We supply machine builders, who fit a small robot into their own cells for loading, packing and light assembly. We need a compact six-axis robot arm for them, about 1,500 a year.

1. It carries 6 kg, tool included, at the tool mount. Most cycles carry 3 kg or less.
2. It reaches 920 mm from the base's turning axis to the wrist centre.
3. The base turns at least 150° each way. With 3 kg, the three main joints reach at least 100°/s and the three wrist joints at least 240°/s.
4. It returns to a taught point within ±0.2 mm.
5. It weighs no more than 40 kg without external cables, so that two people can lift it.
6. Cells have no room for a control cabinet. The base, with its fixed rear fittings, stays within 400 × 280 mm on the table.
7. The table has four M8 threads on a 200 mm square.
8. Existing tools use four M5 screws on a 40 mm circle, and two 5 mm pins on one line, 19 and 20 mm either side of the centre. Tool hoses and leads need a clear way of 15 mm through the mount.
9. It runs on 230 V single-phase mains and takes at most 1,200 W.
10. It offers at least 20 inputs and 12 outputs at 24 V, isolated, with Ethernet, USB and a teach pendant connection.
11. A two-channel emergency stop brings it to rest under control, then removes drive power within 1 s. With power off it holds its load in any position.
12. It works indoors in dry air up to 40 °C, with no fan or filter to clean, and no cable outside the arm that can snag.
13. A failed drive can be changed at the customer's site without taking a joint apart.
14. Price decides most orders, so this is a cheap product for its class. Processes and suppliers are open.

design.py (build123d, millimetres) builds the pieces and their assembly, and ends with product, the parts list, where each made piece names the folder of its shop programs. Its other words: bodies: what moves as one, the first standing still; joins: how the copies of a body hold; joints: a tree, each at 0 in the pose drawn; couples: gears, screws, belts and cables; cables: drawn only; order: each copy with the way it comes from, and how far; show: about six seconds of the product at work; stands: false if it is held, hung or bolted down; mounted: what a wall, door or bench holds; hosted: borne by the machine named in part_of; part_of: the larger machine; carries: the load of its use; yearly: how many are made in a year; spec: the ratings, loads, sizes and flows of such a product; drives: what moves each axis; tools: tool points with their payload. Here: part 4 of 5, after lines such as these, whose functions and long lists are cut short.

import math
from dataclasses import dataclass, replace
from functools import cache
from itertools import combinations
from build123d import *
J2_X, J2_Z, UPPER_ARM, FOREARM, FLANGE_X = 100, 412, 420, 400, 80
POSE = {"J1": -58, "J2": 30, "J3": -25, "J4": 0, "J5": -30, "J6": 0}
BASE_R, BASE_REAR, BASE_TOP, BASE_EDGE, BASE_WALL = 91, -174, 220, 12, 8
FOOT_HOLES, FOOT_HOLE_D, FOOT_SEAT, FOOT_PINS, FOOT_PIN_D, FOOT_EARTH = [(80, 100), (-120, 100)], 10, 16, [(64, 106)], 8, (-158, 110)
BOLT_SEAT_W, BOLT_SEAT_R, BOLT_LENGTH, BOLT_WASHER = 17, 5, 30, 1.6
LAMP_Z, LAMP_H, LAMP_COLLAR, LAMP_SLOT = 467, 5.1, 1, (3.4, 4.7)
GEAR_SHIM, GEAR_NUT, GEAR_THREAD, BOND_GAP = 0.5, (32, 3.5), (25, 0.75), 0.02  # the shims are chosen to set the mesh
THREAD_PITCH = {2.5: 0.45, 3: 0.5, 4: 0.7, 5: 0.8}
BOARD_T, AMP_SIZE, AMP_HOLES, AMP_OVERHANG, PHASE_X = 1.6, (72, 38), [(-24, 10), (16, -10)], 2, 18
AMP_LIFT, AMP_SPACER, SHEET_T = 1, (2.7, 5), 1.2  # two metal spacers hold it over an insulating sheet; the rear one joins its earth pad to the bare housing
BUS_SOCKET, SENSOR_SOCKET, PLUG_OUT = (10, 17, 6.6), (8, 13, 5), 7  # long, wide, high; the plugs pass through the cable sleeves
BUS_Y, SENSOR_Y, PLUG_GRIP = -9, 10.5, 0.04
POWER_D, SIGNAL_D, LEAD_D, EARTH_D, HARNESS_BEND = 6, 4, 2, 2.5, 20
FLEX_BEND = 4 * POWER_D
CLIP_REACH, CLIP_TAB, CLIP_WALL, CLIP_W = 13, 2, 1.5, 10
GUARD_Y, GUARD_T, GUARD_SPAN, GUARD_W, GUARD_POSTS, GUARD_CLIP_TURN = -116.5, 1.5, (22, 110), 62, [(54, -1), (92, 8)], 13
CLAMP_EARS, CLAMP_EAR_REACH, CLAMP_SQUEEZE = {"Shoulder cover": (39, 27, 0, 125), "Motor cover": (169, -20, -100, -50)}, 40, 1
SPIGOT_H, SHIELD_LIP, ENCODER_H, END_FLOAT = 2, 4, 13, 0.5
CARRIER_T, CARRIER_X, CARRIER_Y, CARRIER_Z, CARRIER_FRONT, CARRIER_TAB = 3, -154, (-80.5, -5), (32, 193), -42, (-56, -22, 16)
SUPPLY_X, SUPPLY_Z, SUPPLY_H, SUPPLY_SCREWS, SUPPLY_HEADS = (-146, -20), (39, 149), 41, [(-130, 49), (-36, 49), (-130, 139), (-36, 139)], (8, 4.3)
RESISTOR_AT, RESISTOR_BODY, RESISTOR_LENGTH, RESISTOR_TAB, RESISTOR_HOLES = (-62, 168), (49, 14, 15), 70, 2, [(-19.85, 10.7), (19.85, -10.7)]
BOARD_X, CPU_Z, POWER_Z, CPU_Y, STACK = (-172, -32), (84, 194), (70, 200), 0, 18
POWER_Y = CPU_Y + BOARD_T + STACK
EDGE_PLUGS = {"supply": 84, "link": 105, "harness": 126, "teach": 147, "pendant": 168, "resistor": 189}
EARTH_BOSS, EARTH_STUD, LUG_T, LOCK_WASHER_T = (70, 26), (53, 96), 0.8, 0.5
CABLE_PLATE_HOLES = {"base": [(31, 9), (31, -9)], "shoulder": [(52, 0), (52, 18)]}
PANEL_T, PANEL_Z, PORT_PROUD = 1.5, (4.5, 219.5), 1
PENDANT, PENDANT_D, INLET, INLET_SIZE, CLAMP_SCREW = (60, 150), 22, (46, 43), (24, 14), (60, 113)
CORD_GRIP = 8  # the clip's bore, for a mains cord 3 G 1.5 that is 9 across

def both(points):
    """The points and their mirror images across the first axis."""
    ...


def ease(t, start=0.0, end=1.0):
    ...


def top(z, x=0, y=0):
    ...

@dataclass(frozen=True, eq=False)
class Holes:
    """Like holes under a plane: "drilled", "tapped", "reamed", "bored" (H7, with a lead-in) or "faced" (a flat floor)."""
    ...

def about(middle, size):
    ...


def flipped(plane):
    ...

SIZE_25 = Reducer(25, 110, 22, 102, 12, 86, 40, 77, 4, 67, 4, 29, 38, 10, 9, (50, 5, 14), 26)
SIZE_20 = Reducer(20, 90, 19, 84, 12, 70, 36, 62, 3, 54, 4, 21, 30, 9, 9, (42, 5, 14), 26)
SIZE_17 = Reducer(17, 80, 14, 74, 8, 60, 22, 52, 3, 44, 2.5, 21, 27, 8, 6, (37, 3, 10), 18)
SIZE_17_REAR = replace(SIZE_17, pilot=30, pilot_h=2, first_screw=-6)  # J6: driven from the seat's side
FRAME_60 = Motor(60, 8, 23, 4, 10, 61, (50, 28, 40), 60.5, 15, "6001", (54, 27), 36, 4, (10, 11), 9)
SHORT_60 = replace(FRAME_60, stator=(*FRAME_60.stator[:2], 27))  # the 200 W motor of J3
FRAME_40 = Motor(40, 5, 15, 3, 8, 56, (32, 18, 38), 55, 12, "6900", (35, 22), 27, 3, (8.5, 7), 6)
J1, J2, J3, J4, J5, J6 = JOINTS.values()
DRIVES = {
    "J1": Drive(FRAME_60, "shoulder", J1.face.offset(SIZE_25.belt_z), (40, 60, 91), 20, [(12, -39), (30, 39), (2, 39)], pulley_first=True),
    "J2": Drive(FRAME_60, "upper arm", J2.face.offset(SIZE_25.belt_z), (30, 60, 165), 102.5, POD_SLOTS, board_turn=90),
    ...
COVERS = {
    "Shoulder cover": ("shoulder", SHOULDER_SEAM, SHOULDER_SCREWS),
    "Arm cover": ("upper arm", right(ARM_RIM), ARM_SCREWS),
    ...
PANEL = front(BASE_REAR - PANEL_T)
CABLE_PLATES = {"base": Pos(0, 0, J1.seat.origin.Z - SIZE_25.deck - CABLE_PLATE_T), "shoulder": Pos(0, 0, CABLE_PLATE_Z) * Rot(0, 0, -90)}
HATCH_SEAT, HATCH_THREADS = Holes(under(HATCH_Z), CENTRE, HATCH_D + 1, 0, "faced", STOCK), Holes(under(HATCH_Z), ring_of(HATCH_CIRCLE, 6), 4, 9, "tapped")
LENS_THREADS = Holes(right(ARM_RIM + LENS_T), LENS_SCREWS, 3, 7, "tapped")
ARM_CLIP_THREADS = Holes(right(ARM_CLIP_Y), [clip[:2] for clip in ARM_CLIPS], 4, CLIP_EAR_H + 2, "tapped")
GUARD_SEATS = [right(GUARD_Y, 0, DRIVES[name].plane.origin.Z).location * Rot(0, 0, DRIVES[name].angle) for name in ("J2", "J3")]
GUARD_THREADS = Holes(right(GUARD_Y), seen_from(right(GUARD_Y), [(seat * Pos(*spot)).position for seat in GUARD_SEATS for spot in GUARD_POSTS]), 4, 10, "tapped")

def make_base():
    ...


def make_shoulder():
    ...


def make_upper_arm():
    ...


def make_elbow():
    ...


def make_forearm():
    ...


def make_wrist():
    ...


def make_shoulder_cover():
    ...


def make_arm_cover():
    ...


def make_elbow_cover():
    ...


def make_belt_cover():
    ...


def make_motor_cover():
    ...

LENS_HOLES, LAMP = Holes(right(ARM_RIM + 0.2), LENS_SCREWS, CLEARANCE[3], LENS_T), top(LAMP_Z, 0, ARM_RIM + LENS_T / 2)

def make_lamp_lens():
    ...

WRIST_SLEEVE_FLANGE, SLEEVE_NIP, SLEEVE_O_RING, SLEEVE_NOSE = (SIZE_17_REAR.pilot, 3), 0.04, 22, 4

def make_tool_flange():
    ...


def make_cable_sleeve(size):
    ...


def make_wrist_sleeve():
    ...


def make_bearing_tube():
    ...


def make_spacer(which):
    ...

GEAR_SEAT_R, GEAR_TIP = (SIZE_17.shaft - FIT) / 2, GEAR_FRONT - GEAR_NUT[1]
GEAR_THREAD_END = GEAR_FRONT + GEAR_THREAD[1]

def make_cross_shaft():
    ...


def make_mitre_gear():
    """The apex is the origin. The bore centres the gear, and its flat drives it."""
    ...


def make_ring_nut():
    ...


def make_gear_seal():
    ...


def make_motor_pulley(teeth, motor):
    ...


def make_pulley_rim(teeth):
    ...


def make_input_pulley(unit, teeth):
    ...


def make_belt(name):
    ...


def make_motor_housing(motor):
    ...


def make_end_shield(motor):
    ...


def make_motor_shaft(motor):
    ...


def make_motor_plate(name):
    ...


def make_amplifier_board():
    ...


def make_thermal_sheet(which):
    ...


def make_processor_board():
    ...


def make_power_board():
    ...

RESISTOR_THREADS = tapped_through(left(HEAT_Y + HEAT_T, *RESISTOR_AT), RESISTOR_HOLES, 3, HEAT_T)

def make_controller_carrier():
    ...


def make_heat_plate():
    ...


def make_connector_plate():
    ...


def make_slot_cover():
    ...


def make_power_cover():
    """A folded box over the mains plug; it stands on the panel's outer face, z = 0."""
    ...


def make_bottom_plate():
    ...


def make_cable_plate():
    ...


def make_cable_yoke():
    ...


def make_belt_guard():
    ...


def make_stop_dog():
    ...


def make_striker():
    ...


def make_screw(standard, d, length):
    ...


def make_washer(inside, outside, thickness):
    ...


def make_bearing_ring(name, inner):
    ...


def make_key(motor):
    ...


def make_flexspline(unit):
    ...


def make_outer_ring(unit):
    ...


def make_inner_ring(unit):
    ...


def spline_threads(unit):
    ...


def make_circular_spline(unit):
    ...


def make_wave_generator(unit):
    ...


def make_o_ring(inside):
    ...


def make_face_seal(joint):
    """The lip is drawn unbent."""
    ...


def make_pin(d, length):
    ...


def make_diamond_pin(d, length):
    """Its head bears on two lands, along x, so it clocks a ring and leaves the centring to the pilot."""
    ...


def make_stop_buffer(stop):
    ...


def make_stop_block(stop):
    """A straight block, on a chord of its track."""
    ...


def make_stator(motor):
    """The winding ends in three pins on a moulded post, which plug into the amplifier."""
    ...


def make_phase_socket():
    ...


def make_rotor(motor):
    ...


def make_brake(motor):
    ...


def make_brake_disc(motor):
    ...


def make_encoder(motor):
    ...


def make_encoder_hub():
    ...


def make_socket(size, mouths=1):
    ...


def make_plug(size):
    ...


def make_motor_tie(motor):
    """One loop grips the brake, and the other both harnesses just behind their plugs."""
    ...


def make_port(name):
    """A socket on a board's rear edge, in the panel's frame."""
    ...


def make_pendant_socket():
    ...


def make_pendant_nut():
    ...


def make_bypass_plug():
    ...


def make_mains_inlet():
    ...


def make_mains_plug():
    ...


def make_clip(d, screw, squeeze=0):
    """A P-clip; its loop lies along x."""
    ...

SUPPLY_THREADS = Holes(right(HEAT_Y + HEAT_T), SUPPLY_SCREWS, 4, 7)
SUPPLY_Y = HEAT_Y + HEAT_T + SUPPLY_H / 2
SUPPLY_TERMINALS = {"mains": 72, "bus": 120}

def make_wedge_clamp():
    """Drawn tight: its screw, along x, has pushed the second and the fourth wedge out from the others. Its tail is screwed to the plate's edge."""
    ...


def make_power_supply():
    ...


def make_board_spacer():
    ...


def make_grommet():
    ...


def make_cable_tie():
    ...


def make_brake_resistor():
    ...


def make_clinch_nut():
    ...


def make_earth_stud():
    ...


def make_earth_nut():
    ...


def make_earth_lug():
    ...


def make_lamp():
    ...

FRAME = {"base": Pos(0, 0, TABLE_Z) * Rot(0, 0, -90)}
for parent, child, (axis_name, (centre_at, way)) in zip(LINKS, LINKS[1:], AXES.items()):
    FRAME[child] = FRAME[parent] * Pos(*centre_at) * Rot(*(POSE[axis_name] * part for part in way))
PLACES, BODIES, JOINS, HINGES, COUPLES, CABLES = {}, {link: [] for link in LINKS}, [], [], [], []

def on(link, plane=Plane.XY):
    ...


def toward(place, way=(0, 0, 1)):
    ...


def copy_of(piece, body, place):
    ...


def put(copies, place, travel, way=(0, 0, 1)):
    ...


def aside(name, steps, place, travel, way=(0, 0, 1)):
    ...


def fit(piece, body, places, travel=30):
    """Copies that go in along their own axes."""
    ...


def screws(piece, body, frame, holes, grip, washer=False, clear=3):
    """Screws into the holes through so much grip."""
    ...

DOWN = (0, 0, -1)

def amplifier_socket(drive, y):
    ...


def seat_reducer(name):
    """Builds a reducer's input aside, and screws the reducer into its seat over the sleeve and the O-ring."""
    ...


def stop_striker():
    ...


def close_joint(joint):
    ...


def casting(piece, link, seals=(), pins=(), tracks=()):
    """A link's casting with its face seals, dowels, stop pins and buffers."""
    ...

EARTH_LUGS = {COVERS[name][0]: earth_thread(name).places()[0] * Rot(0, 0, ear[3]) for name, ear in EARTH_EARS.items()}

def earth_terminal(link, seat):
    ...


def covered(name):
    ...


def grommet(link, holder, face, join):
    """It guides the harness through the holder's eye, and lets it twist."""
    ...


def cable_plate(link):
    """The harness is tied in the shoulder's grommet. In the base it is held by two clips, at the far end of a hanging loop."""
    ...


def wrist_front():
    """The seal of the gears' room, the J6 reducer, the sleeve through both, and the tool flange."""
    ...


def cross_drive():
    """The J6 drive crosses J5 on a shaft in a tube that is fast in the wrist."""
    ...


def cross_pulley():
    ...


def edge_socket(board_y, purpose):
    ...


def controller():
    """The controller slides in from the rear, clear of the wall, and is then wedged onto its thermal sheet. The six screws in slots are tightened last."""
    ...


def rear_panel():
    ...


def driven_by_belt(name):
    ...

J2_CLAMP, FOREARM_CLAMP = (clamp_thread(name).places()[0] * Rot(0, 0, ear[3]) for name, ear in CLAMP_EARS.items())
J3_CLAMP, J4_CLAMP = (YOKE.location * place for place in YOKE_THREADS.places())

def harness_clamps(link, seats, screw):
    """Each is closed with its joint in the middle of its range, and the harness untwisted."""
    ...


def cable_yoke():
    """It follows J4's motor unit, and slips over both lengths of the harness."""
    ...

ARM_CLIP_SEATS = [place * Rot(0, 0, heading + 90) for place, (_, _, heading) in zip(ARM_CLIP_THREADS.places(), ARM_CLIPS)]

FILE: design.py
GUARD_CLIP_SEATS = [seat * Pos(*spot, GUARD_T) * Rot(0, 0, GUARD_CLIP_TURN) for seat in GUARD_SEATS for spot in GUARD_POSTS]
FOOT_BOLTS = Holes(top(FOOT_SEAT), both(FOOT_HOLES), FOOT_HOLE_D, FOOT_SEAT)
ORDER = [
    *casting("Base", "base", tracks=["J1"]), *cable_plate("base"), *seat_reducer("J1"),
    *aside("shoulder", casting("Shoulder", "shoulder", [("Neck seal", J1)], [J1, J2]), on("base"), 70), *close_joint(J1), *driven_by_belt("J1"), *cable_plate("shoulder"), *seat_reducer("J2"),
    *aside("upper arm", casting("Upper arm", "upper arm", [("Elbow seal", J2), ("Elbow seal", J3)], tracks=["J2", "J3"]), on("shoulder", J2.seat), 60), *close_joint(J2), *driven_by_belt("J2"),
]
WRIST_STEPS = [*casting("Wrist", "wrist", tracks=["J5"]), *wrist_front(), *cross_drive(), *seat_reducer("J5")]
FOREARM_STEPS = [*casting("Forearm", "forearm", pins=[J5]), grommet("forearm", "Forearm-1", on("forearm", flipped(J4.seat.offset(-SIZE_17.deck))), "press"),
                 *aside("wrist", WRIST_STEPS, on("wrist", J5.seat), 60, DOWN), *close_joint(J5), *cross_pulley(), *driven_by_belt("J5"), *driven_by_belt("J6"), *seat_reducer("J4")]
ELBOW_STEPS = [*casting("Elbow", "elbow", [("Elbow seal", J4)]), *aside("forearm", FOREARM_STEPS, on("forearm", J4.seat), 60, DOWN), *close_joint(J4), *driven_by_belt("J4"), *seat_reducer("J3"), *stop_striker()]
ORDER += [
    *aside("elbow", ELBOW_STEPS, on("elbow", J3.seat), 70, DOWN), *close_joint(J3), *driven_by_belt("J3"),
    *[fit(piece, "upper arm", [FRAME["upper arm"] * seat for seat in seats]) for piece, seats in (("Belt guard", GUARD_SEATS), ("Harness clip", ARM_CLIP_SEATS + GUARD_CLIP_SEATS))],
    *screws("Screw M4x10", "upper arm", FRAME["upper arm"], ARM_CLIP_THREADS, CLIP_TAB), *screws("Screw M4x12", "upper arm", FRAME["upper arm"], GUARD_THREADS, GUARD_T + CLIP_TAB),
    *harness_clamps("shoulder", [J2_CLAMP], "Screw M4x10"), *cable_yoke(), *harness_clamps("forearm", [FOREARM_CLAMP], "Screw M4x10"),
    put(copy_of("Lamp lens", "upper arm", FRAME["upper arm"]), on("upper arm", LENS_THREADS.plane), 15), *screws("Button screw M3x10", "upper arm", FRAME["upper arm"], LENS_HOLES, 0),
    put(copy_of("Lamp", "upper arm", on("upper arm", LAMP)), on("upper arm", LENS_THREADS.plane), 10),
    *controller(), *rear_panel(), fit("Bottom plate", "base", [on("base", HATCH_THREADS.plane)]), *screws("Button screw M4x8", "base", FRAME["base"], HATCH_THREADS, PANEL_T),
    *[step for link, seat in EARTH_LUGS.items() for step in earth_terminal(link, seat)], *[step for name in COVERS for step in covered(name)],
    fit("Washer M8", "base", [FRAME["base"] * place for place in FOOT_BOLTS.places()], 10), *screws(f"Screw M8x{BOLT_LENGTH}", "base", FRAME["base"], FOOT_BOLTS, BOLT_WASHER),
]
JOINS.append(["Lamp-1", "Lamp lens-1", "glue"])


# ---------------------------------------------------------------- cables


def rounded_way(way, radius):
    """Link, point and direction along a way of (link, point) or (link, point, radius) whose corners are rounded."""
    links, points, radii = zip(*[(link, (FRAME[link] * Pos(*point)).position, own[0] if own else radius) for link, point, *own in way])
    runs = [(b - a).normalized() for a, b in zip(points, points[1:])]
    course = [(links[0], points[0], runs[0])]
    for link, corner, r, before, after in zip(links[1:], points[1:], radii[1:], runs, runs[1:]):
        half = math.radians(before.get_angle(after)) / 2
        if half < 0.05:
            course.append((link, corner, (before + after).normalized()))
            continue
        reach, crown = r * math.tan(half), corner + (after - before).normalized() * (r / math.cos(half) - r)
        bend = [(link, corner - before * reach, before), (link, crown, (before + after).normalized()), (link, corner + after * reach, after)]
        course += bend[(bend[0][1] - course[-1][1]).dot(before) < 1.5:]
    return course[:len(course) - ((points[-1] - course[-1][1]).dot(runs[-1]) < 1.5)] + [(links[-1], points[-1], runs[-1])]


def lay(d, finish, course):
    CABLES.append({"d": d, "finish": finish, "through": [[link, list(point), list(heading)] for link, point, heading in course]})


def lead(d, finish, *way):
    lay(d, finish, rounded_way(way, 3.3 * d))

def harness(start, end, *way, pair=((POWER_D, "black rubber"), (SIGNAL_D, "grey plastic")), bend=HARNESS_BEND):
    """Two cables side by side, which lie flat in the plugs at the start and at the end."""
    course = rounded_way(way, bend)
    side, last = (Vector(toward(FRAME[link] * place, (0, 1, 0))) for (link, _), place in ((way[0], start), (way[-1], end)))
    sides, lengths = [], []
    for (_, a, before), (_, b, after) in zip(course[:1] + course, course):
        side = side - (before + after) * (side.dot(after) / (1 + before.dot(after)))
        sides.append(side)
        lengths.append(sum(lengths[-1:]) + (b - a).length)
    twist = math.atan(course[-1][2].cross(side).dot(last) / side.dot(last))
    turns = [twist * ease(length, lengths[1], lengths[-2]) for length in lengths]
    sides = [side * math.cos(turn) + heading.cross(side) * math.sin(turn) for (_, _, heading), side, turn in zip(course, sides, turns)]
    for (d, finish), offset in zip(pair, (pair[1][0] / 2, -pair[0][0] / 2)):
        lay(d, finish, [(link, point + side * offset, heading) for (link, point, heading), side in zip(course, sides)])


def via(link, *points):
    return [(link, point) for point in points]


def local(link, place, *points):
    return via(link, *[tuple((place * Pos(*point)).position) for point in points])


def out_of(link, socket, run, size=BUS_SOCKET):
    """The back of the plug in this socket, and a corner so far behind it."""
    return local(link, socket, *[(PLUG_OUT + x, 0, size[2] / 2) for x in (0, run)])


def through_clip(link, seat, *ends):
    return local(link, seat, *[(x, CLIP_REACH, (POWER_D + SIGNAL_D) / 2 + CLIP_WALL) for x in ends])


def flexed(*corners):
    """Corners that work as a joint turns, and so have a wider bend."""
    return [(link, point, FLEX_BEND) for link, point in corners]


LOWER, UPPER = ({name: amplifier_socket(drive, BUS_Y) * Pos(0, 0, k * BUS_SOCKET[2]) for name, drive in DRIVES.items()} for k in (0, 1))


def chain(start, run, way, end, last_run):
    """One length of the harness, with a plug of its own at each end."""
    harness(start, end, *out_of(way[0][0], start, run), *way, *out_of(way[-1][0], end, last_run)[::-1])


BASE_CLIP, LOOP_FLOOR = CABLE_PLATES["base"] * Pos(CABLE_PLATE_HOLES["base"][0][0] + CLIP_REACH, 0, -(POWER_D + SIGNAL_D) / 2 - CLIP_WALL), 75
chain(edge_socket(POWER_Y, "harness"), 64, [*via("base", (44, 37, 175)), *local("base", BASE_CLIP, (0, 37, 0), (0, -37, 0)), *via("base", (38, -32, LOOP_FLOOR), (0, 0, LOOP_FLOOR), (0, 0, 240)),
                                            *via("shoulder", (0, 0, 320), (0, 0, 350), (14, -12, 400), (62, -12, 448))], LOWER["J1"], 36)
chain(UPPER["J1"], 33, [*through_clip("shoulder", J2_CLAMP, 5), *flexed(*through_clip("shoulder", J2_CLAMP, -39), *via("shoulder", (J2_X, -22, J2_Z))), *via("shoulder", (J2_X, -46, J2_Z)),
                        *via("upper arm", (0, -98, 0), (0, -126, 0)), *through_clip("upper arm", GUARD_CLIP_SEATS[0], -10),
                        *through_clip("upper arm", GUARD_CLIP_SEATS[1], 8, 36), *through_clip("upper arm", ARM_CLIP_SEATS[0], 14, -28), *via("upper arm", (-72, 26, 217))], LOWER["J2"], 26)
# The length from J2 to J3 is a service loop, so that either unit is plugged outside the pod. It folds away between the motors, behind their plates.
chain(UPPER["J2"], 26, via("upper arm", (-86, 26, 216), (-89, -84, 204), (-46, -84, 212), (-52, 26, 212)), LOWER["J3"], 26)
chain(UPPER["J3"], 26, [*via("upper arm", (-2, 24, 190), (-6, -118, 214)), *through_clip("upper arm", ARM_CLIP_SEATS[1], -22, 10), *through_clip("upper arm", GUARD_CLIP_SEATS[3], 22),
                        *through_clip("upper arm", GUARD_CLIP_SEATS[2], 8, -10), *via("upper arm", (0, -128, UPPER_ARM), (0, -98, UPPER_ARM)),
                        *via("elbow", (0, -48, 0)), *flexed(*via("elbow", (0, -23, 0)), *through_clip("elbow", J3_CLAMP, -36)), *through_clip("elbow", J3_CLAMP, 10), *via("elbow", (-58, 54, -28))], LOWER["J4"], 25)
# J4 twists the whole length between its two clamps; the forearm's grommet only guides it.
chain(UPPER["J4"], 27, [*through_clip("elbow", J4_CLAMP, 10), *flexed(*through_clip("elbow", J4_CLAMP, -32)), *via("elbow", (25, 0, 0), (62, 0, 0)), *via("forearm", (105, 0, 0)),
                        *flexed(*via("forearm", (148, 0, 0)), *through_clip("forearm", FOREARM_CLAMP, -34)), *through_clip("forearm", FOREARM_CLAMP, 5)], UPPER["J5"], 23)
harness(LOWER["J6"], LOWER["J5"], *out_of("forearm", LOWER["J6"], 36), *out_of("forearm", LOWER["J5"], 26)[::-1])
LAMP_PLUG = amplifier_socket(DRIVES["J3"], SENSOR_Y + 4)
harness(LAMP_PLUG, Rot(0, 0, 90), *out_of("upper arm", LAMP_PLUG, 8, SENSOR_SOCKET),
        *via("upper arm", (-8, 6.5, 273), (-8, -70, 273), (-3, -88, 280), (-3, -131, 280), (-22, -135, 296), (-26, -135, 330), (-18, -135, 430), (0, -130, LAMP_Z - 12)), *local("upper arm", LAMP.location, (0, 0, -12), (0, 0, -4)),
        pair=((1.2, "orange plastic"), (1.2, "white plastic")), bend=6.5)


def bond(link, plug, run, *way):
    """A branch of the earth core, from the first plug in a link to that link's terminal."""
    lead(EARTH_D, "green plastic", *out_of(link, plug * Pos(0, -(POWER_D + SIGNAL_D + EARTH_D) / 2), run), *via(link, *way), *local(link, EARTH_LUGS[link], *[(x, 0, LUG_T + EARTH_D / 2) for x in (22, 9)]))


bond("shoulder", LOWER["J1"], 20)
bond("upper arm", LOWER["J2"], 15, (-78, 13, 199), (-80, -92, 195))
bond("elbow", LOWER["J4"], 14, (-41, 68, -33), (6, 56, -33))
bond("forearm", UPPER["J5"], 26)

for axis_drive in DRIVES.values():
    frame, board_at = axis_drive.motor, axis_drive.body * axis_drive.motor.board.location
    plug_x, plug_z, axis_z = AMP_SIZE[0] / 2 + PLUG_OUT, BOARD_T + SENSOR_SOCKET[2] / 2, -frame.side / 2 - AMP_LIFT
    for y, x, r, colour in ((SENSOR_Y - 3, plug_x + 11, frame.brake[0] / 2, "yellow plastic"), (SENSOR_Y + 1, plug_x + frame.brake[1] - 3, frame.rear_circle / 2 + 3.5, "blue plastic")):
        lead(LEAD_D, colour, *local(axis_drive.link, board_at, (plug_x, y, plug_z), (x, y, plug_z), (x, y, axis_z + math.sqrt(r * r - y * y))))

INLET_X, TERMINAL_X, LUG_X = PANEL.origin.X + 22, SUPPLY_X[1] + 10, CARRIER_X - LUG_T
lead(2.5, "grey plastic", *out_of("base", edge_socket(POWER_Y, "link"), 11, SENSOR_SOCKET), *out_of("base", edge_socket(CPU_Y, "link"), 11, SENSOR_SOCKET)[::-1])
for purpose, z in (("pendant", PENDANT[1] + 3), ("teach", PENDANT[1] - 3)):
    lead(3, "grey plastic", *out_of("base", edge_socket(POWER_Y, purpose), 12, SENSOR_SOCKET), *via("base", (-13, PENDANT[0], EDGE_PLUGS[purpose]), *[(x, PENDANT[0], z) for x in (-130, PANEL.origin.X + 14)]))
lead(POWER_D, "red plastic", *via("base", (TERMINAL_X, SUPPLY_Y, SUPPLY_TERMINALS["bus"]), (16, SUPPLY_Y, SUPPLY_TERMINALS["bus"])), *out_of("base", edge_socket(POWER_Y, "supply"), 41)[::-1])
for step, colour in ((-7, "brown plastic"), (0, "green plastic"), (7, "blue plastic")):
    lead(3, colour, *via("base", *[(x, INLET[0] + step, INLET[1]) for x in (INLET_X, 12 + step)], *[(x, SUPPLY_Y, SUPPLY_TERMINALS["mains"] - step) for x in (12 + step, TERMINAL_X)]))
lead(2.5, "green plastic", *via("base", *[(x, INLET[0] + 2, INLET[1] + 4) for x in (INLET_X, INLET_X + 14)], (INLET_X + 14, EARTH_BOSS[0], 68), (LUG_X - 1.2, EARTH_BOSS[0], 56), (LUG_X - 1.2, EARTH_BOSS[0], EARTH_BOSS[1] + 10)))
lead(2.5, "green plastic", *via("base", *[(x, INLET[0] - 2, INLET[1] + 4) for x in (INLET_X, INLET_X + 9)],
                                *[(x, EARTH_STUD[0], EARTH_STUD[1] - drop) for x, drop in ((INLET_X + 9, 18.5), (BASE_REAR + 2, 18.5), (BASE_REAR + 2, 9))]))
RESISTOR_Y, RESISTOR_ENDS, RESISTOR_PLUG = RESISTOR_THREADS.plane.origin.Y + RESISTOR_BODY[2] / 2, about(RESISTOR_AT[0], RESISTOR_LENGTH), edge_socket(POWER_Y, "resistor")
LOOP_X, LOOP_Y = (BOARD_X[1] + PLUG_OUT + 11, RESISTOR_ENDS[0] - 11), RESISTOR_Y + 24
lead(3, "white plastic", *out_of("base", RESISTOR_PLUG * Pos(0, -2), 11), *via("base", *[(x, RESISTOR_Y, RESISTOR_AT[1]) for x in (LOOP_X[0], RESISTOR_ENDS[1])]))
lead(3, "white plastic", *out_of("base", RESISTOR_PLUG * Pos(0, -6), 11), *via("base", *[(x, LOOP_Y, EDGE_PLUGS["resistor"]) for x in LOOP_X], *[(x, RESISTOR_Y, RESISTOR_AT[1]) for x in (LOOP_X[1], RESISTOR_ENDS[0])]))


# ---------------------------------------------------------------- the product

# The castings are solution treated, quenched and aged to T6 before they are machined.
CAST, BAR, SHEET, WHITE_PAINT, WHITE_PLASTIC = "aluminium A356", "aluminium 6061-T6", "steel DC01", "#e9ecea paint", "#eceeec plastic"
REDUCERS = {"25": "hollow strain wave reducer, size 25, 100:1, with crossed-roller bearing", "20": "hollow strain wave reducer, size 20, 100:1, with crossed-roller bearing",
            "17": "flat hollow strain wave reducer, size 17, 50:1, with crossed-roller bearing", "17R": "flat hollow strain wave reducer, size 17, 80:1, rear input, with crossed-roller bearing"}
# The windings reach the axes' top speeds on 48 V: J1's motor makes 41 V at 4600 rpm, and J5's 42 V at 4950 rpm.
MOTOR_KITS = {60: "frameless servo motor 50 x 40, 48 V 300 W, 0.95 N m, 0.085 N m/A, 5000 rpm at most", "60 short": "frameless servo motor 50 x 27, 48 V 200 W, 0.64 N m, 0.085 N m/A, 5000 rpm at most",
              40: "frameless servo motor 32 x 38, 48 V 100 W, 0.32 N m, 0.08 N m/A, 5000 rpm at most"}
# A brake holds its axis with 6 kg, yet slips under the reducer's peak if it drops at speed: J1 150 N m, J2 200 (126 to hold), J3 90 (48 to hold).
# Going down with the forearm level, J3 then slows at 12 rad/s2, with 72 N m on its reducer and 55 N m on the J4 bearing.
BRAKES = {60: "spring-applied brake 54 x 27, 48 V 7 W, 1.0 N m", "60 short": "spring-applied brake 54 x 27 with the light spring set, 48 V 7 W, 0.5 N m", 40: "spring-applied brake 35 x 22, 48 V 5 W, 0.35 N m"}
ENCODERS = {60: "batteryless multi-turn absolute encoder 43 x 13, 17 bit", 40: "batteryless multi-turn absolute encoder 34 x 13, 17 bit"}


def made(name, material, finish):
    return {"folder": name.lower().replace(" ", "_"), "material": material, "finish": finish}


def bought(name, finish, grams, **more):
    return {"bought": name, "finish": finish, "grams": grams, **more}


def thread(male, d, pitch, start, end):
    return {"male": male, "d": d, "pitch": pitch, "from": [0, 0, start], "to": [0, 0, end]}


def female(holes):
    return [{"male": False, "d": holes.d, "pitch": THREAD_PITCH[holes.d], "from": list(a.position), "to": list(b.position)} for a, b in zip(holes.places(), holes.places(-holes.depth))]


def reach_to(seconds, *angles):
    return {"move": {name: angle - POSE[name] for name, angle in zip(POSE, angles)}, "seconds": seconds}


if __name__ == "__main__":
    assembly = Compound(children=[
        *[place * make_base() for place in PLACES["Base"]],  # Base
        *[place * make_shoulder() for place in PLACES["Shoulder"]],  # Shoulder
        *[place * make_upper_arm() for place in PLACES["Upper arm"]],  # Upper arm
        *[place * make_elbow() for place in PLACES["Elbow"]],  # Elbow
        *[place * make_forearm() for place in PLACES["Forearm"]],  # Forearm
        *[place * make_wrist() for place in PLACES["Wrist"]],  # Wrist
        *[place * make_shoulder_cover() for place in PLACES["Shoulder cover"]],  # Shoulder cover
        *[place * make_arm_cover() for place in PLACES["Arm cover"]],  # Arm cover
        *[place * make_elbow_cover() for place in PLACES["Elbow cover"]],  # Elbow cover
        *[place * make_belt_cover() for place in PLACES["Belt cover"]],  # Belt cover
        *[place * make_motor_cover() for place in PLACES["Motor cover"]],  # Motor cover
        *[place * make_lamp_lens() for place in PLACES["Lamp lens"]],  # Lamp lens
        *[place * make_tool_flange() for place in PLACES["Tool flange"]],  # Tool flange
        *[place * make_cable_sleeve(25) for place in PLACES["Cable sleeve 25"]],  # Cable sleeve 25
        *[place * make_cable_sleeve(20) for place in PLACES["Cable sleeve 20"]],  # Cable sleeve 20
        *[place * make_cable_sleeve(17) for place in PLACES["Cable sleeve 17"]],  # Cable sleeve 17
        *[place * make_wrist_sleeve() for place in PLACES["Wrist sleeve"]],  # Wrist sleeve
        *[place * make_bearing_tube() for place in PLACES["Bearing tube"]],  # Bearing tube
        *[place * make_cross_shaft() for place in PLACES["Cross shaft"]],  # Cross shaft
        *[place * make_spacer("long") for place in PLACES["Long spacer"]],  # Long spacer
        *[place * make_spacer("short") for place in PLACES["Short spacer"]],  # Short spacer
        *[place * make_input_pulley(SIZE_25, DRIVES["J1"].teeth[1]) for place in PLACES["Input pulley 25"]],  # Input pulley 25
        *[place * make_input_pulley(SIZE_20, DRIVES["J3"].teeth[1]) for place in PLACES["Input pulley 20"]],  # Input pulley 20
        *[place * make_input_pulley(SIZE_17, DRIVES["J4"].teeth[1]) for place in PLACES["Input pulley 17"]],  # Input pulley 17
        *[place * make_motor_pulley(40, FRAME_60) for place in PLACES["Motor pulley 40"]],  # Motor pulley 40
        *[place * make_pulley_rim(40) for place in PLACES["Pulley rim 40"]],  # Pulley rim 40
        *[place * make_motor_pulley(30, FRAME_60) for place in PLACES["Motor pulley 30"]],  # Motor pulley 30
        *[place * make_pulley_rim(30) for place in PLACES["Pulley rim 30"]],  # Pulley rim 30
        *[place * make_motor_pulley(22, FRAME_40) for place in PLACES["Motor pulley 22"]],  # Motor pulley 22
        *[place * make_pulley_rim(22) for place in PLACES["Pulley rim 22"]],  # Pulley rim 22
        *[place * make_motor_housing(FRAME_60) for place in PLACES["Motor housing 60"]],  # Motor housing 60
        *[place * make_motor_housing(SHORT_60) for place in PLACES["Motor housing 60 short"]],  # Motor housing 60 short
        *[place * make_end_shield(FRAME_60) for place in PLACES["End shield 60"]],  # End shield 60
        *[place * make_motor_shaft(FRAME_60) for place in PLACES["Motor shaft 60"]],  # Motor shaft 60
        *[place * make_motor_housing(FRAME_40) for place in PLACES["Motor housing 40"]],  # Motor housing 40
        *[place * make_end_shield(FRAME_40) for place in PLACES["End shield 40"]],  # End shield 40
        *[place * make_motor_shaft(FRAME_40) for place in PLACES["Motor shaft 40"]],  # Motor shaft 40
        *[place * make_motor_plate("J1") for place in PLACES["Shoulder motor plate"]],  # Shoulder motor plate
        *[place * make_motor_plate("J2") for place in PLACES["Pod motor plate"]],  # Pod motor plate
        *[place * make_motor_plate("J4") for place in PLACES["Elbow motor plate"]],  # Elbow motor plate
        *[place * make_motor_plate("J5") for place in PLACES["Forearm motor plate"]],  # Forearm motor plate
        *[place * make_amplifier_board() for place in PLACES["Amplifier board"]],  # Amplifier board
        *[place * make_processor_board() for place in PLACES["Processor board"]],  # Processor board
        *[place * make_power_board() for place in PLACES["Power board"]],  # Power board
        *[place * make_thermal_sheet("amplifier") for place in PLACES["Amplifier thermal sheet"]],  # Amplifier thermal sheet
        *[place * make_thermal_sheet("controller") for place in PLACES["Controller thermal sheet"]],  # Controller thermal sheet
        *[place * make_controller_carrier() for place in PLACES["Controller carrier"]],  # Controller carrier
        *[place * make_heat_plate() for place in PLACES["Heat plate"]],  # Heat plate
        *[place * make_connector_plate() for place in PLACES["Connector plate"]],  # Connector plate
        *[place * make_slot_cover() for place in PLACES["Slot cover"]],  # Slot cover
        *[place * make_power_cover() for place in PLACES["Power cover"]],  # Power cover
        *[place * make_bottom_plate() for place in PLACES["Bottom plate"]],  # Bottom plate
        *[place * make_cable_plate() for place in PLACES["Cable plate"]],  # Cable plate
        *[place * make_cable_yoke() for place in PLACES["Cable yoke"]],  # Cable yoke
        *[place * make_stop_dog() for place in PLACES["Stop dog"]],  # Stop dog
        *[place * make_striker() for place in PLACES["Striker"]],  # Striker
        *[place * make_belt_guard() for place in PLACES["Belt guard"]],  # Belt guard
        *[place * make_wave_generator(SIZE_25) for place in PLACES["Wave generator 25"]],  # Wave generator 25
        *[place * make_flexspline(SIZE_25) for place in PLACES["Flexspline 25"]],  # Flexspline 25
        *[place * make_outer_ring(SIZE_25) for place in PLACES["Output bearing outer 25"]],  # Output bearing outer 25
        *[place * make_inner_ring(SIZE_25) for place in PLACES["Output bearing inner 25"]],  # Output bearing inner 25
        *[place * make_circular_spline(SIZE_25) for place in PLACES["Circular spline 25"]],  # Circular spline 25
        *[place * make_wave_generator(SIZE_20) for place in PLACES["Wave generator 20"]],  # Wave generator 20
        *[place * make_flexspline(SIZE_20) for place in PLACES["Flexspline 20"]],  # Flexspline 20
        *[place * make_outer_ring(SIZE_20) for place in PLACES["Output bearing outer 20"]],  # Output bearing outer 20
        *[place * make_inner_ring(SIZE_20) for place in PLACES["Output bearing inner 20"]],  # Output bearing inner 20
        *[place * make_circular_spline(SIZE_20) for place in PLACES["Circular spline 20"]],  # Circular spline 20
        *[place * make_wave_generator(SIZE_17) for place in PLACES["Wave generator 17"]],  # Wave generator 17
        *[place * make_flexspline(SIZE_17) for place in PLACES["Flexspline 17"]],  # Flexspline 17
        *[place * make_outer_ring(SIZE_17) for place in PLACES["Output bearing outer 17"]],  # Output bearing outer 17
        *[place * make_inner_ring(SIZE_17) for place in PLACES["Output bearing inner 17"]],  # Output bearing inner 17
        *[place * make_circular_spline(SIZE_17) for place in PLACES["Circular spline 17"]],  # Circular spline 17
        *[place * make_wave_generator(SIZE_17_REAR) for place in PLACES["Wave generator 17R"]],  # Wave generator 17R
        *[place * make_flexspline(SIZE_17_REAR) for place in PLACES["Flexspline 17R"]],  # Flexspline 17R
        *[place * make_outer_ring(SIZE_17_REAR) for place in PLACES["Output bearing outer 17R"]],  # Output bearing outer 17R
        *[place * make_inner_ring(SIZE_17_REAR) for place in PLACES["Output bearing inner 17R"]],  # Output bearing inner 17R
        *[place * make_circular_spline(SIZE_17_REAR) for place in PLACES["Circular spline 17R"]],  # Circular spline 17R
        *[place * make_o_ring(SIZE_25.o_ring) for place in PLACES["O-ring 88"]],  # O-ring 88
        *[place * make_o_ring(SIZE_20.o_ring) for place in PLACES["O-ring 68"]],  # O-ring 68
        *[place * make_o_ring(SIZE_17.o_ring) for place in PLACES["O-ring 58"]],  # O-ring 58
        *[place * make_o_ring(SLEEVE_O_RING) for place in PLACES["O-ring 22"]],  # O-ring 22
        *[place * make_stator(FRAME_60) for place in PLACES["Stator 60"]],  # Stator 60
        *[place * make_rotor(FRAME_60) for place in PLACES["Rotor 60"]],  # Rotor 60
        *[place * make_brake(FRAME_60) for place in PLACES["Brake 60"]],  # Brake 60
        *[place * make_brake_disc(FRAME_60) for place in PLACES["Brake disc 60"]],  # Brake disc 60
        *[place * make_encoder(FRAME_60) for place in PLACES["Encoder 60"]],  # Encoder 60
        *[place * make_encoder_hub() for place in PLACES["Encoder hub 60"]],  # Encoder hub 60
        *[place * make_stator(FRAME_40) for place in PLACES["Stator 40"]],  # Stator 40
        *[place * make_rotor(FRAME_40) for place in PLACES["Rotor 40"]],  # Rotor 40
        *[place * make_brake(FRAME_40) for place in PLACES["Brake 40"]],  # Brake 40
        *[place * make_brake_disc(FRAME_40) for place in PLACES["Brake disc 40"]],  # Brake disc 40
        *[place * make_encoder(FRAME_40) for place in PLACES["Encoder 40"]],  # Encoder 40
        *[place * make_encoder_hub() for place in PLACES["Encoder hub 40"]],  # Encoder hub 40
        *[place * make_bearing_ring("6001", inner=True) for place in PLACES["Bearing 6001 inner"]],  # Bearing 6001 inner
        *[place * make_bearing_ring("6001", inner=False) for place in PLACES["Bearing 6001 outer"]],  # Bearing 6001 outer
        *[place * make_bearing_ring("6900", inner=True) for place in PLACES["Bearing 6900 inner"]],  # Bearing 6900 inner
        *[place * make_bearing_ring("6900", inner=False) for place in PLACES["Bearing 6900 outer"]],  # Bearing 6900 outer
        *[place * make_bearing_ring("688", inner=True) for place in PLACES["Bearing 688 inner"]],  # Bearing 688 inner
        *[place * make_bearing_ring("688", inner=False) for place in PLACES["Bearing 688 outer"]],  # Bearing 688 outer
        *[place * make_belt("J1") for place in PLACES["J1 belt"]],  # J1 belt
        *[place * make_belt("J2") for place in PLACES["J2 belt"]],  # J2 belt
        *[place * make_belt("J3") for place in PLACES["J3 belt"]],  # J3 belt
        *[place * make_belt("J4") for place in PLACES["J4 belt"]],  # J4 belt
        *[place * make_belt("J5") for place in PLACES["J5 belt"]],  # J5 belt
        *[place * make_belt("J6") for place in PLACES["J6 belt"]],  # J6 belt
        *[place * make_mitre_gear() for place in PLACES["Mitre gear"]],  # Mitre gear
        *[place * make_washer(SIZE_17.shaft, 33, GEAR_SHIM) for place in PLACES["Gear shim"]],  # Gear shim
        *[place * make_ring_nut() for place in PLACES["Ring nut"]],  # Ring nut
        *[place * make_gear_seal() for place in PLACES["Gear seal"]],  # Gear seal
        *[place * make_key(FRAME_60) for place in PLACES["Key 10"]],  # Key 10
        *[place * make_key(FRAME_40) for place in PLACES["Key 6"]],  # Key 6
        *[place * make_face_seal(J1) for place in PLACES["Neck seal"]],  # Neck seal
        *[place * make_face_seal(J3) for place in PLACES["Elbow seal"]],  # Elbow seal
        *[place * make_pin(*J1.stop.pin) for place in PLACES["Stop pin 12"]],  # Stop pin 12
        *[place * make_pin(*J5.stop.pin) for place in PLACES["Stop pin 6"]],  # Stop pin 6
        *[place * make_pin(*SIZE_25.dowel) for place in PLACES["Dowel 4"]],  # Dowel 4
        *[place * make_diamond_pin(*SIZE_25.dowel) for place in PLACES["Diamond pin 4"]],  # Diamond pin 4
        *[place * make_pin(*SIZE_17.dowel) for place in PLACES["Dowel 3"]],  # Dowel 3
        *[place * make_stator(SHORT_60) for place in PLACES["Stator 60 short"]],  # Stator 60 short
        *[place * make_rotor(SHORT_60) for place in PLACES["Rotor 60 short"]],  # Rotor 60 short
        *[place * make_brake(SHORT_60) for place in PLACES["Brake 60 short"]],  # Brake 60 short
        *[place * make_brake_disc(SHORT_60) for place in PLACES["Brake disc 60 short"]],  # Brake disc 60 short
        *[place * make_brake_resistor() for place in PLACES["Brake resistor"]],  # Brake resistor
        *[place * make_wedge_clamp() for place in PLACES["Wedge clamp"]],  # Wedge clamp
        *[place * make_cable_tie() for place in PLACES["Cable tie"]],  # Cable tie
        *[place * make_motor_tie(FRAME_60) for place in PLACES["Motor tie 60"]],  # Motor tie 60
        *[place * make_motor_tie(FRAME_40) for place in PLACES["Motor tie 40"]],  # Motor tie 40
        *[place * make_clip(POWER_D + SIGNAL_D, 4) for place in PLACES["Harness clip"]],  # Harness clip
        *[place * make_clip(POWER_D + SIGNAL_D, 4, CLAMP_SQUEEZE) for place in PLACES["Harness clamp"]],  # Harness clamp
        *[place * make_clinch_nut() for place in PLACES["Clinch nut"]],  # Clinch nut
        *[place * make_earth_stud() for place in PLACES["Earth stud"]],  # Earth stud
        *[place * make_earth_nut() for place in PLACES["Earth nut"]],  # Earth nut
        *[place * make_washer(4.3, 8, LOCK_WASHER_T) for place in PLACES["Lock washer"]],  # Lock washer
        *[place * make_stop_buffer(J1.stop) for place in PLACES["J1 buffer"]],  # J1 buffer
        *[place * make_stop_block(J2.stop) for place in PLACES["J2 buffer"]],  # J2 buffer
        *[place * make_stop_buffer(J3.stop) for place in PLACES["J3 buffer"]],  # J3 buffer
        *[place * make_stop_buffer(J5.stop) for place in PLACES["J5 buffer"]],  # J5 buffer
        *[place * make_socket(BUS_SOCKET) for place in PLACES["Bus socket"]],  # Bus socket
        *[place * make_socket(BUS_SOCKET, 2) for place in PLACES["Twin bus socket"]],  # Twin bus socket
        *[place * make_plug(BUS_SOCKET) for place in PLACES["Bus plug"]],  # Bus plug
        *[place * make_plug(BUS_SOCKET) for place in PLACES["Bus terminator"]],  # Bus terminator
        *[place * make_socket(SENSOR_SOCKET) for place in PLACES["Sensor socket"]],  # Sensor socket
        *[place * make_plug(SENSOR_SOCKET) for place in PLACES["Sensor plug"]],  # Sensor plug
        *[place * make_phase_socket() for place in PLACES["Phase socket"]],  # Phase socket
        *[place * make_port("USB A socket") for place in PLACES["USB A socket"]],  # USB A socket
        *[place * make_port("USB B socket") for place in PLACES["USB B socket"]],  # USB B socket
        *[place * make_port("Ethernet socket") for place in PLACES["Ethernet socket"]],  # Ethernet socket
        *[place * make_port("Reset button") for place in PLACES["Reset button"]],  # Reset button
        *[place * make_port("Stop socket") for place in PLACES["Stop socket"]],  # Stop socket
        *[place * make_port("Input strip") for place in PLACES["Input strip"]],  # Input strip
        *[place * make_port("Output strip") for place in PLACES["Output strip"]],  # Output strip
        *[place * make_pendant_socket() for place in PLACES["Pendant socket"]],  # Pendant socket
        *[place * make_pendant_nut() for place in PLACES["Pendant nut"]],  # Pendant nut
        *[place * make_bypass_plug() for place in PLACES["Bypass plug"]],  # Bypass plug
        *[place * make_mains_inlet() for place in PLACES["Mains inlet"]],  # Mains inlet
        *[place * make_mains_plug() for place in PLACES["Mains plug"]],  # Mains plug
        *[place * make_clip(CORD_GRIP, 3) for place in PLACES["Cord clamp"]],  # Cord clamp
        *[place * make_power_supply() for place in PLACES["Power supply"]],  # Power supply
        *[place * make_washer(3, 4.2, 8) for place in PLACES["Standoff"]],  # Standoff
        *[place * make_board_spacer() for place in PLACES["Board spacer"]],  # Board spacer
        *[place * make_grommet() for place in PLACES["Grommet"]],  # Grommet
        *[place * make_earth_lug() for place in PLACES["Earth lug"]],  # Earth lug
        *[place * make_lamp() for place in PLACES["Lamp"]],  # Lamp
        *[place * make_washer(4.3, 9, 0.8) for place in PLACES["Washer M4"]],  # Washer M4
        *[place * make_washer(8.4, 16, BOLT_WASHER) for place in PLACES["Washer M8"]],  # Washer M8
        *[place * make_washer(23, 27.6, END_FLOAT) for place in PLACES["Wave washer 60"]],  # Wave washer 60
        *[place * make_washer(17, 21.6, END_FLOAT) for place in PLACES["Wave washer 40"]],  # Wave washer 40
        *[place * make_washer(3.2, 12, 1) for place in PLACES["End washer"]],  # End washer
        *[place * make_washer(*AMP_SPACER, AMP_LIFT) for place in PLACES["Amplifier spacer"]],  # Amplifier spacer
        *[place * make_screw("ISO7380", 3, 8) for place in PLACES["Button screw M3x8"]],  # Button screw M3x8
        *[place * make_screw("ISO7380", 3, 6) for place in PLACES["Button screw M3x6"]],  # Button screw M3x6
        *[place * make_screw("ISO7380", 3, 10) for place in PLACES["Button screw M3x10"]],  # Button screw M3x10
        *[place * make_screw("ISO7380", 4, 8) for place in PLACES["Button screw M4x8"]],  # Button screw M4x8
        *[place * make_screw("ISO4762", 2.5, 6) for place in PLACES["Screw M2.5x6"]],  # Screw M2.5x6
        *[place * make_screw("ISO4762", 2.5, 40) for place in PLACES["Screw M2.5x40"]],  # Screw M2.5x40
        *[place * make_screw("ISO4762", 2.5, 45) for place in PLACES["Screw M2.5x45"]],  # Screw M2.5x45

        *[place * make_screw("ISO4762", 3, 10) for place in PLACES["Screw M3x10"]],  # Screw M3x10
        *[place * make_screw("ISO4762", 3, 12) for place in PLACES["Screw M3x12"]],  # Screw M3x12
        *[place * make_screw("ISO4762", 3, 16) for place in PLACES["Screw M3x16"]],  # Screw M3x16
        *[place * make_screw("ISO4762", 3, 20) for place in PLACES["Screw M3x20"]],  # Screw M3x20
        *[place * make_screw("ISO4762", 3, 25) for place in PLACES["Screw M3x25"]],  # Screw M3x25
        *[place * make_screw("ISO4762", 3, 30) for place in PLACES["Screw M3x30"]],  # Screw M3x30
        *[place * make_screw("ISO4762", 3, 75) for place in PLACES["Screw M3x75"]],  # Screw M3x75
        *[place * make_screw("ISO4762", 4, 6) for place in PLACES["Screw M4x6"]],  # Screw M4x6
        *[place * make_screw("ISO4762", 4, 10) for place in PLACES["Screw M4x10"]],  # Screw M4x10
        *[place * make_screw("ISO4762", 4, 12) for place in PLACES["Screw M4x12"]],  # Screw M4x12
        *[place * make_screw("ISO4762", 4, 16) for place in PLACES["Screw M4x16"]],  # Screw M4x16
        *[place * make_screw("ISO4762", 4, 22) for place in PLACES["Screw M4x22"]],  # Screw M4x22
        *[place * make_screw("ISO4762", 4, 30) for place in PLACES["Screw M4x30"]],  # Screw M4x30
        *[place * make_screw("ISO4762", 4, 85) for place in PLACES["Screw M4x85"]],  # Screw M4x85
        *[place * make_screw("ISO4762", 8, 30) for place in PLACES["Screw M8x30"]],  # Screw M8x30
        *[place * make_screw("ISO4026", 3, 6) for place in PLACES["Set screw M3x6"]],  # Set screw M3x6
        *[place * make_screw("ISO4026", 4, 6) for place in PLACES["Set screw M4x6"]],  # Set screw M4x6
    ])

product = {
    "name": "Compact six-axis robot arm",
    "yearly": 1500,
    "pieces": {
        "Base": made("Base", CAST, WHITE_PAINT),
        "Shoulder": made("Shoulder", CAST, WHITE_PAINT),
        "Upper arm": made("Upper arm", CAST, WHITE_PAINT),
        "Elbow": made("Elbow", CAST, WHITE_PAINT),
        "Forearm": made("Forearm", CAST, WHITE_PAINT),
        "Wrist": made("Wrist", CAST, "#0d3f8f paint"),
        "Shoulder cover": made("Shoulder cover", "ABS", WHITE_PLASTIC),
        "Arm cover": made("Arm cover", "ABS", WHITE_PLASTIC),
        "Elbow cover": made("Elbow cover", "ABS", WHITE_PLASTIC),
        "Belt cover": made("Belt cover", "ABS", WHITE_PLASTIC),
        "Motor cover": made("Motor cover", "ABS", WHITE_PLASTIC),
        "Lamp lens": made("Lamp lens", "PC", "#f59a1b plastic"),
        "Tool flange": made("Tool flange", "steel C45", "nickel"),
        "Cable sleeve 25": made("Cable sleeve 25", "acetal (POM)", "white plastic"),
        "Cable sleeve 20": made("Cable sleeve 20", "acetal (POM)", "white plastic"),
        "Cable sleeve 17": made("Cable sleeve 17", "acetal (POM)", "white plastic"),
        "Wrist sleeve": made("Wrist sleeve", "acetal (POM)", "black plastic"),
        "Bearing tube": made("Bearing tube", BAR, "aluminium"),
        "Cross shaft": made("Cross shaft", "steel C45", "steel"),
        "Long spacer": made("Long spacer", "free-cutting steel 11SMnPb30", "steel"),
        "Short spacer": made("Short spacer", "free-cutting steel 11SMnPb30", "steel"),
        "Input pulley 25": made("Input pulley 25", BAR, "aluminium"),
        "Input pulley 20": made("Input pulley 20", BAR, "aluminium"),
        "Input pulley 17": made("Input pulley 17", BAR, "aluminium"),
        "Motor pulley 40": made("Motor pulley 40", BAR, "aluminium"),
        "Pulley rim 40": made("Pulley rim 40", SHEET, "zinc steel"),
        "Motor pulley 30": made("Motor pulley 30", BAR, "aluminium"),
        "Pulley rim 30": made("Pulley rim 30", SHEET, "zinc steel"),
        "Motor pulley 22": made("Motor pulley 22", BAR, "aluminium"),
        "Pulley rim 22": made("Pulley rim 22", SHEET, "zinc steel"),
        "Motor housing 60": made("Motor housing 60", "aluminium 6063-T6", "aluminium"),
        "Motor housing 60 short": made("Motor housing 60 short", "aluminium 6063-T6", "aluminium"),
        "End shield 60": made("End shield 60", BAR, "aluminium"),
        "Motor shaft 60": made("Motor shaft 60", "steel C45", "steel"),
        "Motor housing 40": made("Motor housing 40", "aluminium 6063-T6", "aluminium"),
        "End shield 40": made("End shield 40", BAR, "aluminium"),
        "Motor shaft 40": made("Motor shaft 40", "steel C45", "steel"),
        "Shoulder motor plate": made("Shoulder motor plate", "mild steel S235", "zinc steel"),
        "Pod motor plate": made("Pod motor plate", "mild steel S235", "zinc steel"),
        "Elbow motor plate": made("Elbow motor plate", "mild steel S235", "zinc steel"),
        "Forearm motor plate": made("Forearm motor plate", "mild steel S235", "zinc steel"),
        "Amplifier board": made("Amplifier board", "FR4", "green plastic"),
        "Processor board": made("Processor board", "FR4", "green plastic"),
        "Power board": made("Power board", "FR4", "green plastic"),
        "Amplifier thermal sheet": made("Amplifier thermal sheet", "silicone", "grey rubber"),
        "Controller thermal sheet": made("Controller thermal sheet", "silicone", "grey rubber"),
        "Controller carrier": made("Controller carrier", "aluminium 5052-H32", "aluminium"),
        "Heat plate": made("Heat plate", "aluminium 5052-H32", "aluminium"),
        "Connector plate": made("Connector plate", SHEET, "zinc steel"),
        "Slot cover": made("Slot cover", SHEET, "zinc steel"),
        "Power cover": made("Power cover", SHEET, "zinc steel"),
        "Bottom plate": made("Bottom plate", SHEET, "zinc steel"),
        "Cable plate": made("Cable plate", SHEET, "zinc steel"),
        "Stop dog": made("Stop dog", "wear steel 450 HB", "blackened steel"),
        "Striker": made("Striker", "alloy steel 42CrMo4", "blackened steel"),
        "Belt guard": made("Belt guard", SHEET, "zinc steel"),
        "Cable yoke": made("Cable yoke", "mild steel S235", "zinc steel"),
        "Wave generator 25": bought(REDUCERS["25"], "steel", 420),
        "Flexspline 25": bought(REDUCERS["25"], "steel", 290),
        "Output bearing outer 25": bought(REDUCERS["25"], "steel", 520),
        "Output bearing inner 25": bought(REDUCERS["25"], "steel", 330),
        "Circular spline 25": bought(REDUCERS["25"], "steel", 540, threads=female(spline_threads(SIZE_25))),
        "Wave generator 20": bought(REDUCERS["20"], "steel", 260),
        "Flexspline 20": bought(REDUCERS["20"], "steel", 190),
        "Output bearing outer 20": bought(REDUCERS["20"], "steel", 330),
        "Output bearing inner 20": bought(REDUCERS["20"], "steel", 200),
        "Circular spline 20": bought(REDUCERS["20"], "steel", 400, threads=female(spline_threads(SIZE_20))),
        "Wave generator 17": bought(REDUCERS["17"], "steel", 120),
        "Flexspline 17": bought(REDUCERS["17"], "steel", 115),
        "Output bearing outer 17": bought(REDUCERS["17"], "steel", 165),
        "Output bearing inner 17": bought(REDUCERS["17"], "steel", 95),
        "Circular spline 17": bought(REDUCERS["17"], "steel", 115, threads=female(spline_threads(SIZE_17))),
        "Wave generator 17R": bought(REDUCERS["17R"], "steel", 120, threads=[thread(True, *GEAR_THREAD, GEAR_TIP - J6.seat.origin.X, GEAR_THREAD_END - J6.seat.origin.X)]),
        "Flexspline 17R": bought(REDUCERS["17R"], "steel", 115),
        "Output bearing outer 17R": bought(REDUCERS["17R"], "steel", 165),
        "Output bearing inner 17R": bought(REDUCERS["17R"], "steel", 95),
        "Circular spline 17R": bought(REDUCERS["17R"], "steel", 115, threads=female(spline_threads(SIZE_17_REAR))),
        "O-ring 88": {"bought": "ORING 88x1.5"},
        "O-ring 68": {"bought": "ORING 68x1.5"},
        "O-ring 58": {"bought": "ORING 58x1.5"},
        "O-ring 22": {"bought": "ORING 22x1.5"},
        "Stator 60": bought(MOTOR_KITS[60], "copper", 430),
        "Rotor 60": bought(MOTOR_KITS[60], "steel", 130),
        "Brake 60": bought(BRAKES[60], "blackened steel", 360),
        "Brake disc 60": bought(BRAKES[60], "steel", 20),
        "Encoder 60": bought(ENCODERS[60], "black plastic", 45),
        "Encoder hub 60": bought(ENCODERS[60], "steel", 4),
        "Stator 40": bought(MOTOR_KITS[40], "copper", 165),
        "Rotor 40": bought(MOTOR_KITS[40], "steel", 32),
        "Brake 40": bought(BRAKES[40], "blackened steel", 125),
        "Brake disc 40": bought(BRAKES[40], "steel", 9),
        "Encoder 40": bought(ENCODERS[40], "black plastic", 35),
        "Encoder hub 40": bought(ENCODERS[40], "steel", 4),
        "Bearing 6001 inner": {"bought": "BEARING 6001"},
        "Bearing 6001 outer": {"bought": "BEARING 6001"},
        "Bearing 6900 inner": {"bought": "BEARING 6900"},
        "Bearing 6900 outer": {"bought": "BEARING 6900"},
        "Bearing 688 inner": {"bought": "BEARING 688"},
        "Bearing 688 outer": {"bought": "BEARING 688"},
        "J1 belt": bought("timing belt 273-3M-9", "black rubber", 6, material="rubber CR"),
        "J2 belt": bought("timing belt 495-3M-9", "black rubber", 11, material="rubber CR"),
        "J3 belt": bought("timing belt 474-3M-9", "black rubber", 11, material="rubber CR"),
        "J4 belt": bought("timing belt 201-3M-6", "black rubber", 3, material="rubber CR"),
        "J5 belt": bought("timing belt 447-3M-6", "black rubber", 7, material="rubber CR"),
        "J6 belt": bought("timing belt 414-3M-6", "black rubber", 6, material="rubber CR"),
        "Mitre gear": bought("case-hardened mitre gear with ground teeth, module 1.5, 34 teeth, DIN quality 6", "steel", 80, material="case-hardening steel 16MnCr5"),
        "Gear shim": bought("shim ring 27 x 33, 0.3 to 0.7 thick", "steel", 1),
        "Ring nut": bought("slotted ring nut M25 x 0.75", "blackened steel", 8, threads=[thread(False, *GEAR_THREAD, 0, GEAR_NUT[1])]),
        "Gear seal": bought("radial shaft seal 19 x 27 x 4", "black rubber", 2, material="rubber NBR"),
        "Key 10": bought("parallel key DIN 6885 A 2 x 2 x 10", "steel", 0.3),
        "Key 6": bought("parallel key DIN 6885 A 2 x 2 x 6", "steel", 0.2),
        "Neck seal": bought("axial seal with a thin flexible lip, 142 inside, drag 0.3 N m", "black rubber", 2, material="rubber NBR"),
        "Elbow seal": bought("axial seal with a thin flexible lip, 111 inside, drag 0.3 N m", "black rubber", 1.5, material="rubber NBR"),
        "Stop pin 12": bought("hardened dowel pin ISO 8734 12 m6 x 45", "steel", 40),
        "Stop pin 6": bought("hardened dowel pin ISO 8734 6 m6 x 16", "steel", 3.5),
        "Dowel 4": bought("hardened dowel pin ISO 8734 4 m6 x 10", "steel", 1),
        "Diamond pin 4": bought("hardened diamond locating pin 4 x 10, shank m6", "steel", 0.8),
        "Dowel 3": bought("hardened dowel pin ISO 8734 3 m6 x 8", "steel", 0.4),
        "Stator 60 short": bought(MOTOR_KITS["60 short"], "copper", 305),
        "Rotor 60 short": bought(MOTOR_KITS["60 short"], "steel", 88),
        "Brake 60 short": bought(BRAKES["60 short"], "blackened steel", 360),
        "Brake disc 60 short": bought(BRAKES["60 short"], "steel", 20),
        "Brake resistor": bought("aluminium-housed resistor 2.2 ohm 50 W for pulses of 600 J, with thermal fuse", "aluminium", 32),
        "Wedge clamp": bought("five-part wedge clamp for cold plates, with mounting tail, 84 x 9.5, 10.5 to 13 high, M4 screw, 1500 N", "aluminium", 30),
        "Cable tie": bought("cable tie 3.6 x 100", "white plastic", 0.5, material="PA6"),
        "Motor tie 60": bought("heat-stabilised two-loop cable tie with spacer, 3.6 x 250", "white plastic", 1.2, material="PA6"),
        "Motor tie 40": bought("heat-stabilised two-loop cable tie with spacer, 3.6 x 200", "white plastic", 1, material="PA6"),
        "Harness clip": bought("nylon P-clip 10", "white plastic", 1, material="PA6"),
        "Harness clamp": bought("rubber-lined steel P-clip 9, 10 wide, for M4, oil-proof lining", "zinc steel", 4),
        "Clinch nut": {"bought": "CLINCH M3"},
        "Earth stud": {"bought": "STUD M4x10"},
        "Earth nut": {"bought": "ISO4032 M4"},
        "Lock washer": bought("serrated lock washer DIN 6798 A 4.3", "zinc steel", 0.1),
        "J1 buffer": bought("urethane strip 60 Shore D, 10 x 12 x 120", "black rubber", 17, material="TPU"),
        "J2 buffer": bought("cast nylon block PA6 G, 10 x 10 x 15", "black plastic", 1.7, material="PA6"),
        "J3 buffer": bought("urethane strip 60 Shore D, 10 x 10 x 25", "black rubber", 3, material="TPU"),
        "J5 buffer": bought("urethane strip 60 Shore D, 7 x 6 x 35", "black rubber", 1.8, material="TPU"),
        "Bus socket": bought("keyed latching header, 3 power poles 30 A and 4 signal poles 3 A", "white plastic", 2),
        "Twin bus socket": bought("keyed latching header with two linked mouths, 3 power poles 30 A and 4 signal poles 3 A", "white plastic", 4),
        "Bus plug": bought("keyed latching plug, 3 power poles 30 A and 4 signal poles 3 A", "white plastic", 2),
        "Bus terminator": bought("keyed latching plug with a 120 ohm bus termination", "white plastic", 2),
        "Sensor socket": bought("keyed friction-lock header, 8 poles 2 A", "white plastic", 0.5),
        "Sensor plug": bought("keyed friction-lock plug, 8 poles 2 A", "white plastic", 0.5),
        "Phase socket": bought("bottom-entry socket, 3 poles 15 A, 30 A peak", "black plastic", 0.6),
        "USB A socket": bought("USB A socket, right angle", "steel", 2),
        "USB B socket": bought("USB B socket, right angle", "steel", 3),
        "Ethernet socket": bought("RJ45 socket with magnetics", "steel", 5),
        "Reset button": bought("tactile switch, right angle, 12 V 50 mA", "black plastic", 0.5),
        "Stop socket": bought("D-sub 25 socket for emergency stop and safeguard", "steel", 12),
        "Input strip": bought("spring terminal strip, 24 V inputs", "black plastic", 5),
        "Output strip": bought("spring terminal strip, 24 V outputs", "black plastic", 6),
        "Pendant socket": bought("round panel socket M22 for the pendant", "nickel", 30, threads=[thread(True, PENDANT_D, 1, 0, 14), thread(True, 20, 1, -3, -14)]),
        "Pendant nut": bought("panel nut M22 x 1", "nickel", 5, threads=[thread(False, PENDANT_D, 1, 0, 3)]),
        "Bypass plug": bought("pendant bypass plug", "black plastic", 30, threads=[thread(False, 20, 1, -4, -14)]),
        "Mains inlet": bought("snap-in fused mains inlet with latch, 3 poles, 250 V 15 A", "black plastic", 10, material="PA6"),
        "Mains plug": bought("side-angled latching mains plug of the cord set, 3 poles, 250 V 15 A", "black plastic", 16, material="PA6"),
        "Cord clamp": bought("nylon P-clip 8", "white plastic", 1, material="PA6"),
        "Power supply": bought("conduction-cooled power supply, 100-240 V to 48 V, 600 W and 1200 W peak, at least 90% efficient at 230 V, with fuse", "aluminium", 1000, threads=female(SUPPLY_THREADS)),
        "Standoff": {"bought": "STANDOFF M3x8"},
        "Board spacer": bought("hexagon spacer M3 x 18, male and female", "brass", 3, threads=[thread(True, 3, 0.5, 0, -6), thread(False, 3, 0.5, STACK, STACK - 7)]),
        "Grommet": bought("slit cable grommet with tie neck, for a hole of 28", "black rubber", 5, material="rubber EPDM"),
        "Earth lug": bought("earth ring terminal M4", "tin", 0.5, material="copper"),
        "Lamp": {"bought": "LED 3"},
        "Washer M4": {"bought": "ISO7089 M4"},
        "Washer M8": {"bought": "ISO7089 M8"},
        "Wave washer 60": bought("bearing preload wave washer 28, free height 1.5", "blackened steel", 0.5, material="spring steel"),
        "Wave washer 40": bought("bearing preload wave washer 22, free height 1.5", "blackened steel", 0.4, material="spring steel"),
        "End washer": bought("wide washer 3.2 x 12 x 1", "zinc steel", 0.8),
        "Amplifier spacer": bought("tinned brass spacer 2.7 x 5 x 1", "tin", 0.12, material="brass C360"),
        "Button screw M3x8": {"bought": "ISO7380 M3x8"},
        "Button screw M3x6": {"bought": "ISO7380 M3x6"},
        "Button screw M3x10": {"bought": "ISO7380 M3x10"},
        "Button screw M4x8": {"bought": "ISO7380 M4x8"},
        "Screw M2.5x6": {"bought": "ISO4762 M2.5x6"},
        "Screw M2.5x40": {"bought": "ISO4762 M2.5x40"},
        "Screw M2.5x45": {"bought": "ISO4762 M2.5x45"},
        "Screw M3x10": {"bought": "ISO4762 M3x10"},
        "Screw M3x12": {"bought": "ISO4762 M3x12"},
        "Screw M3x16": {"bought": "ISO4762 M3x16"},
        "Screw M3x20": {"bought": "ISO4762 M3x20"},
        "Screw M3x25": {"bought": "ISO4762 M3x25"},
        "Screw M3x30": {"bought": "ISO4762 M3x30"},
        "Screw M3x75": {"bought": "ISO4762 M3x75"},
        "Screw M4x6": {"bought": "ISO4762 M4x6"},
        "Screw M4x10": {"bought": "ISO4762 M4x10"},
        "Screw M4x12": {"bought": "ISO4762 M4x12"},
        "Screw M4x16": {"bought": "ISO4762 M4x16"},
        "Screw M4x22": {"bought": "ISO4762 M4x22"},
        "Screw M4x30": {"bought": "ISO4762 M4x30"},
        "Screw M4x85": {"bought": "ISO4762 M4x85"},
        "Screw M8x30": {"bought": "ISO4762 M8x30", "hosted": True},
        "Set screw M3x6": {"bought": "ISO4026 M3x6"},
        "Set screw M4x6": {"bought": "ISO4026 M4x6"},
    },
    "bodies": BODIES,
    "joins": JOINS,
    "joints": sorted(HINGES, key=lambda joint: (joint["name"] not in POSE, joint["name"])),
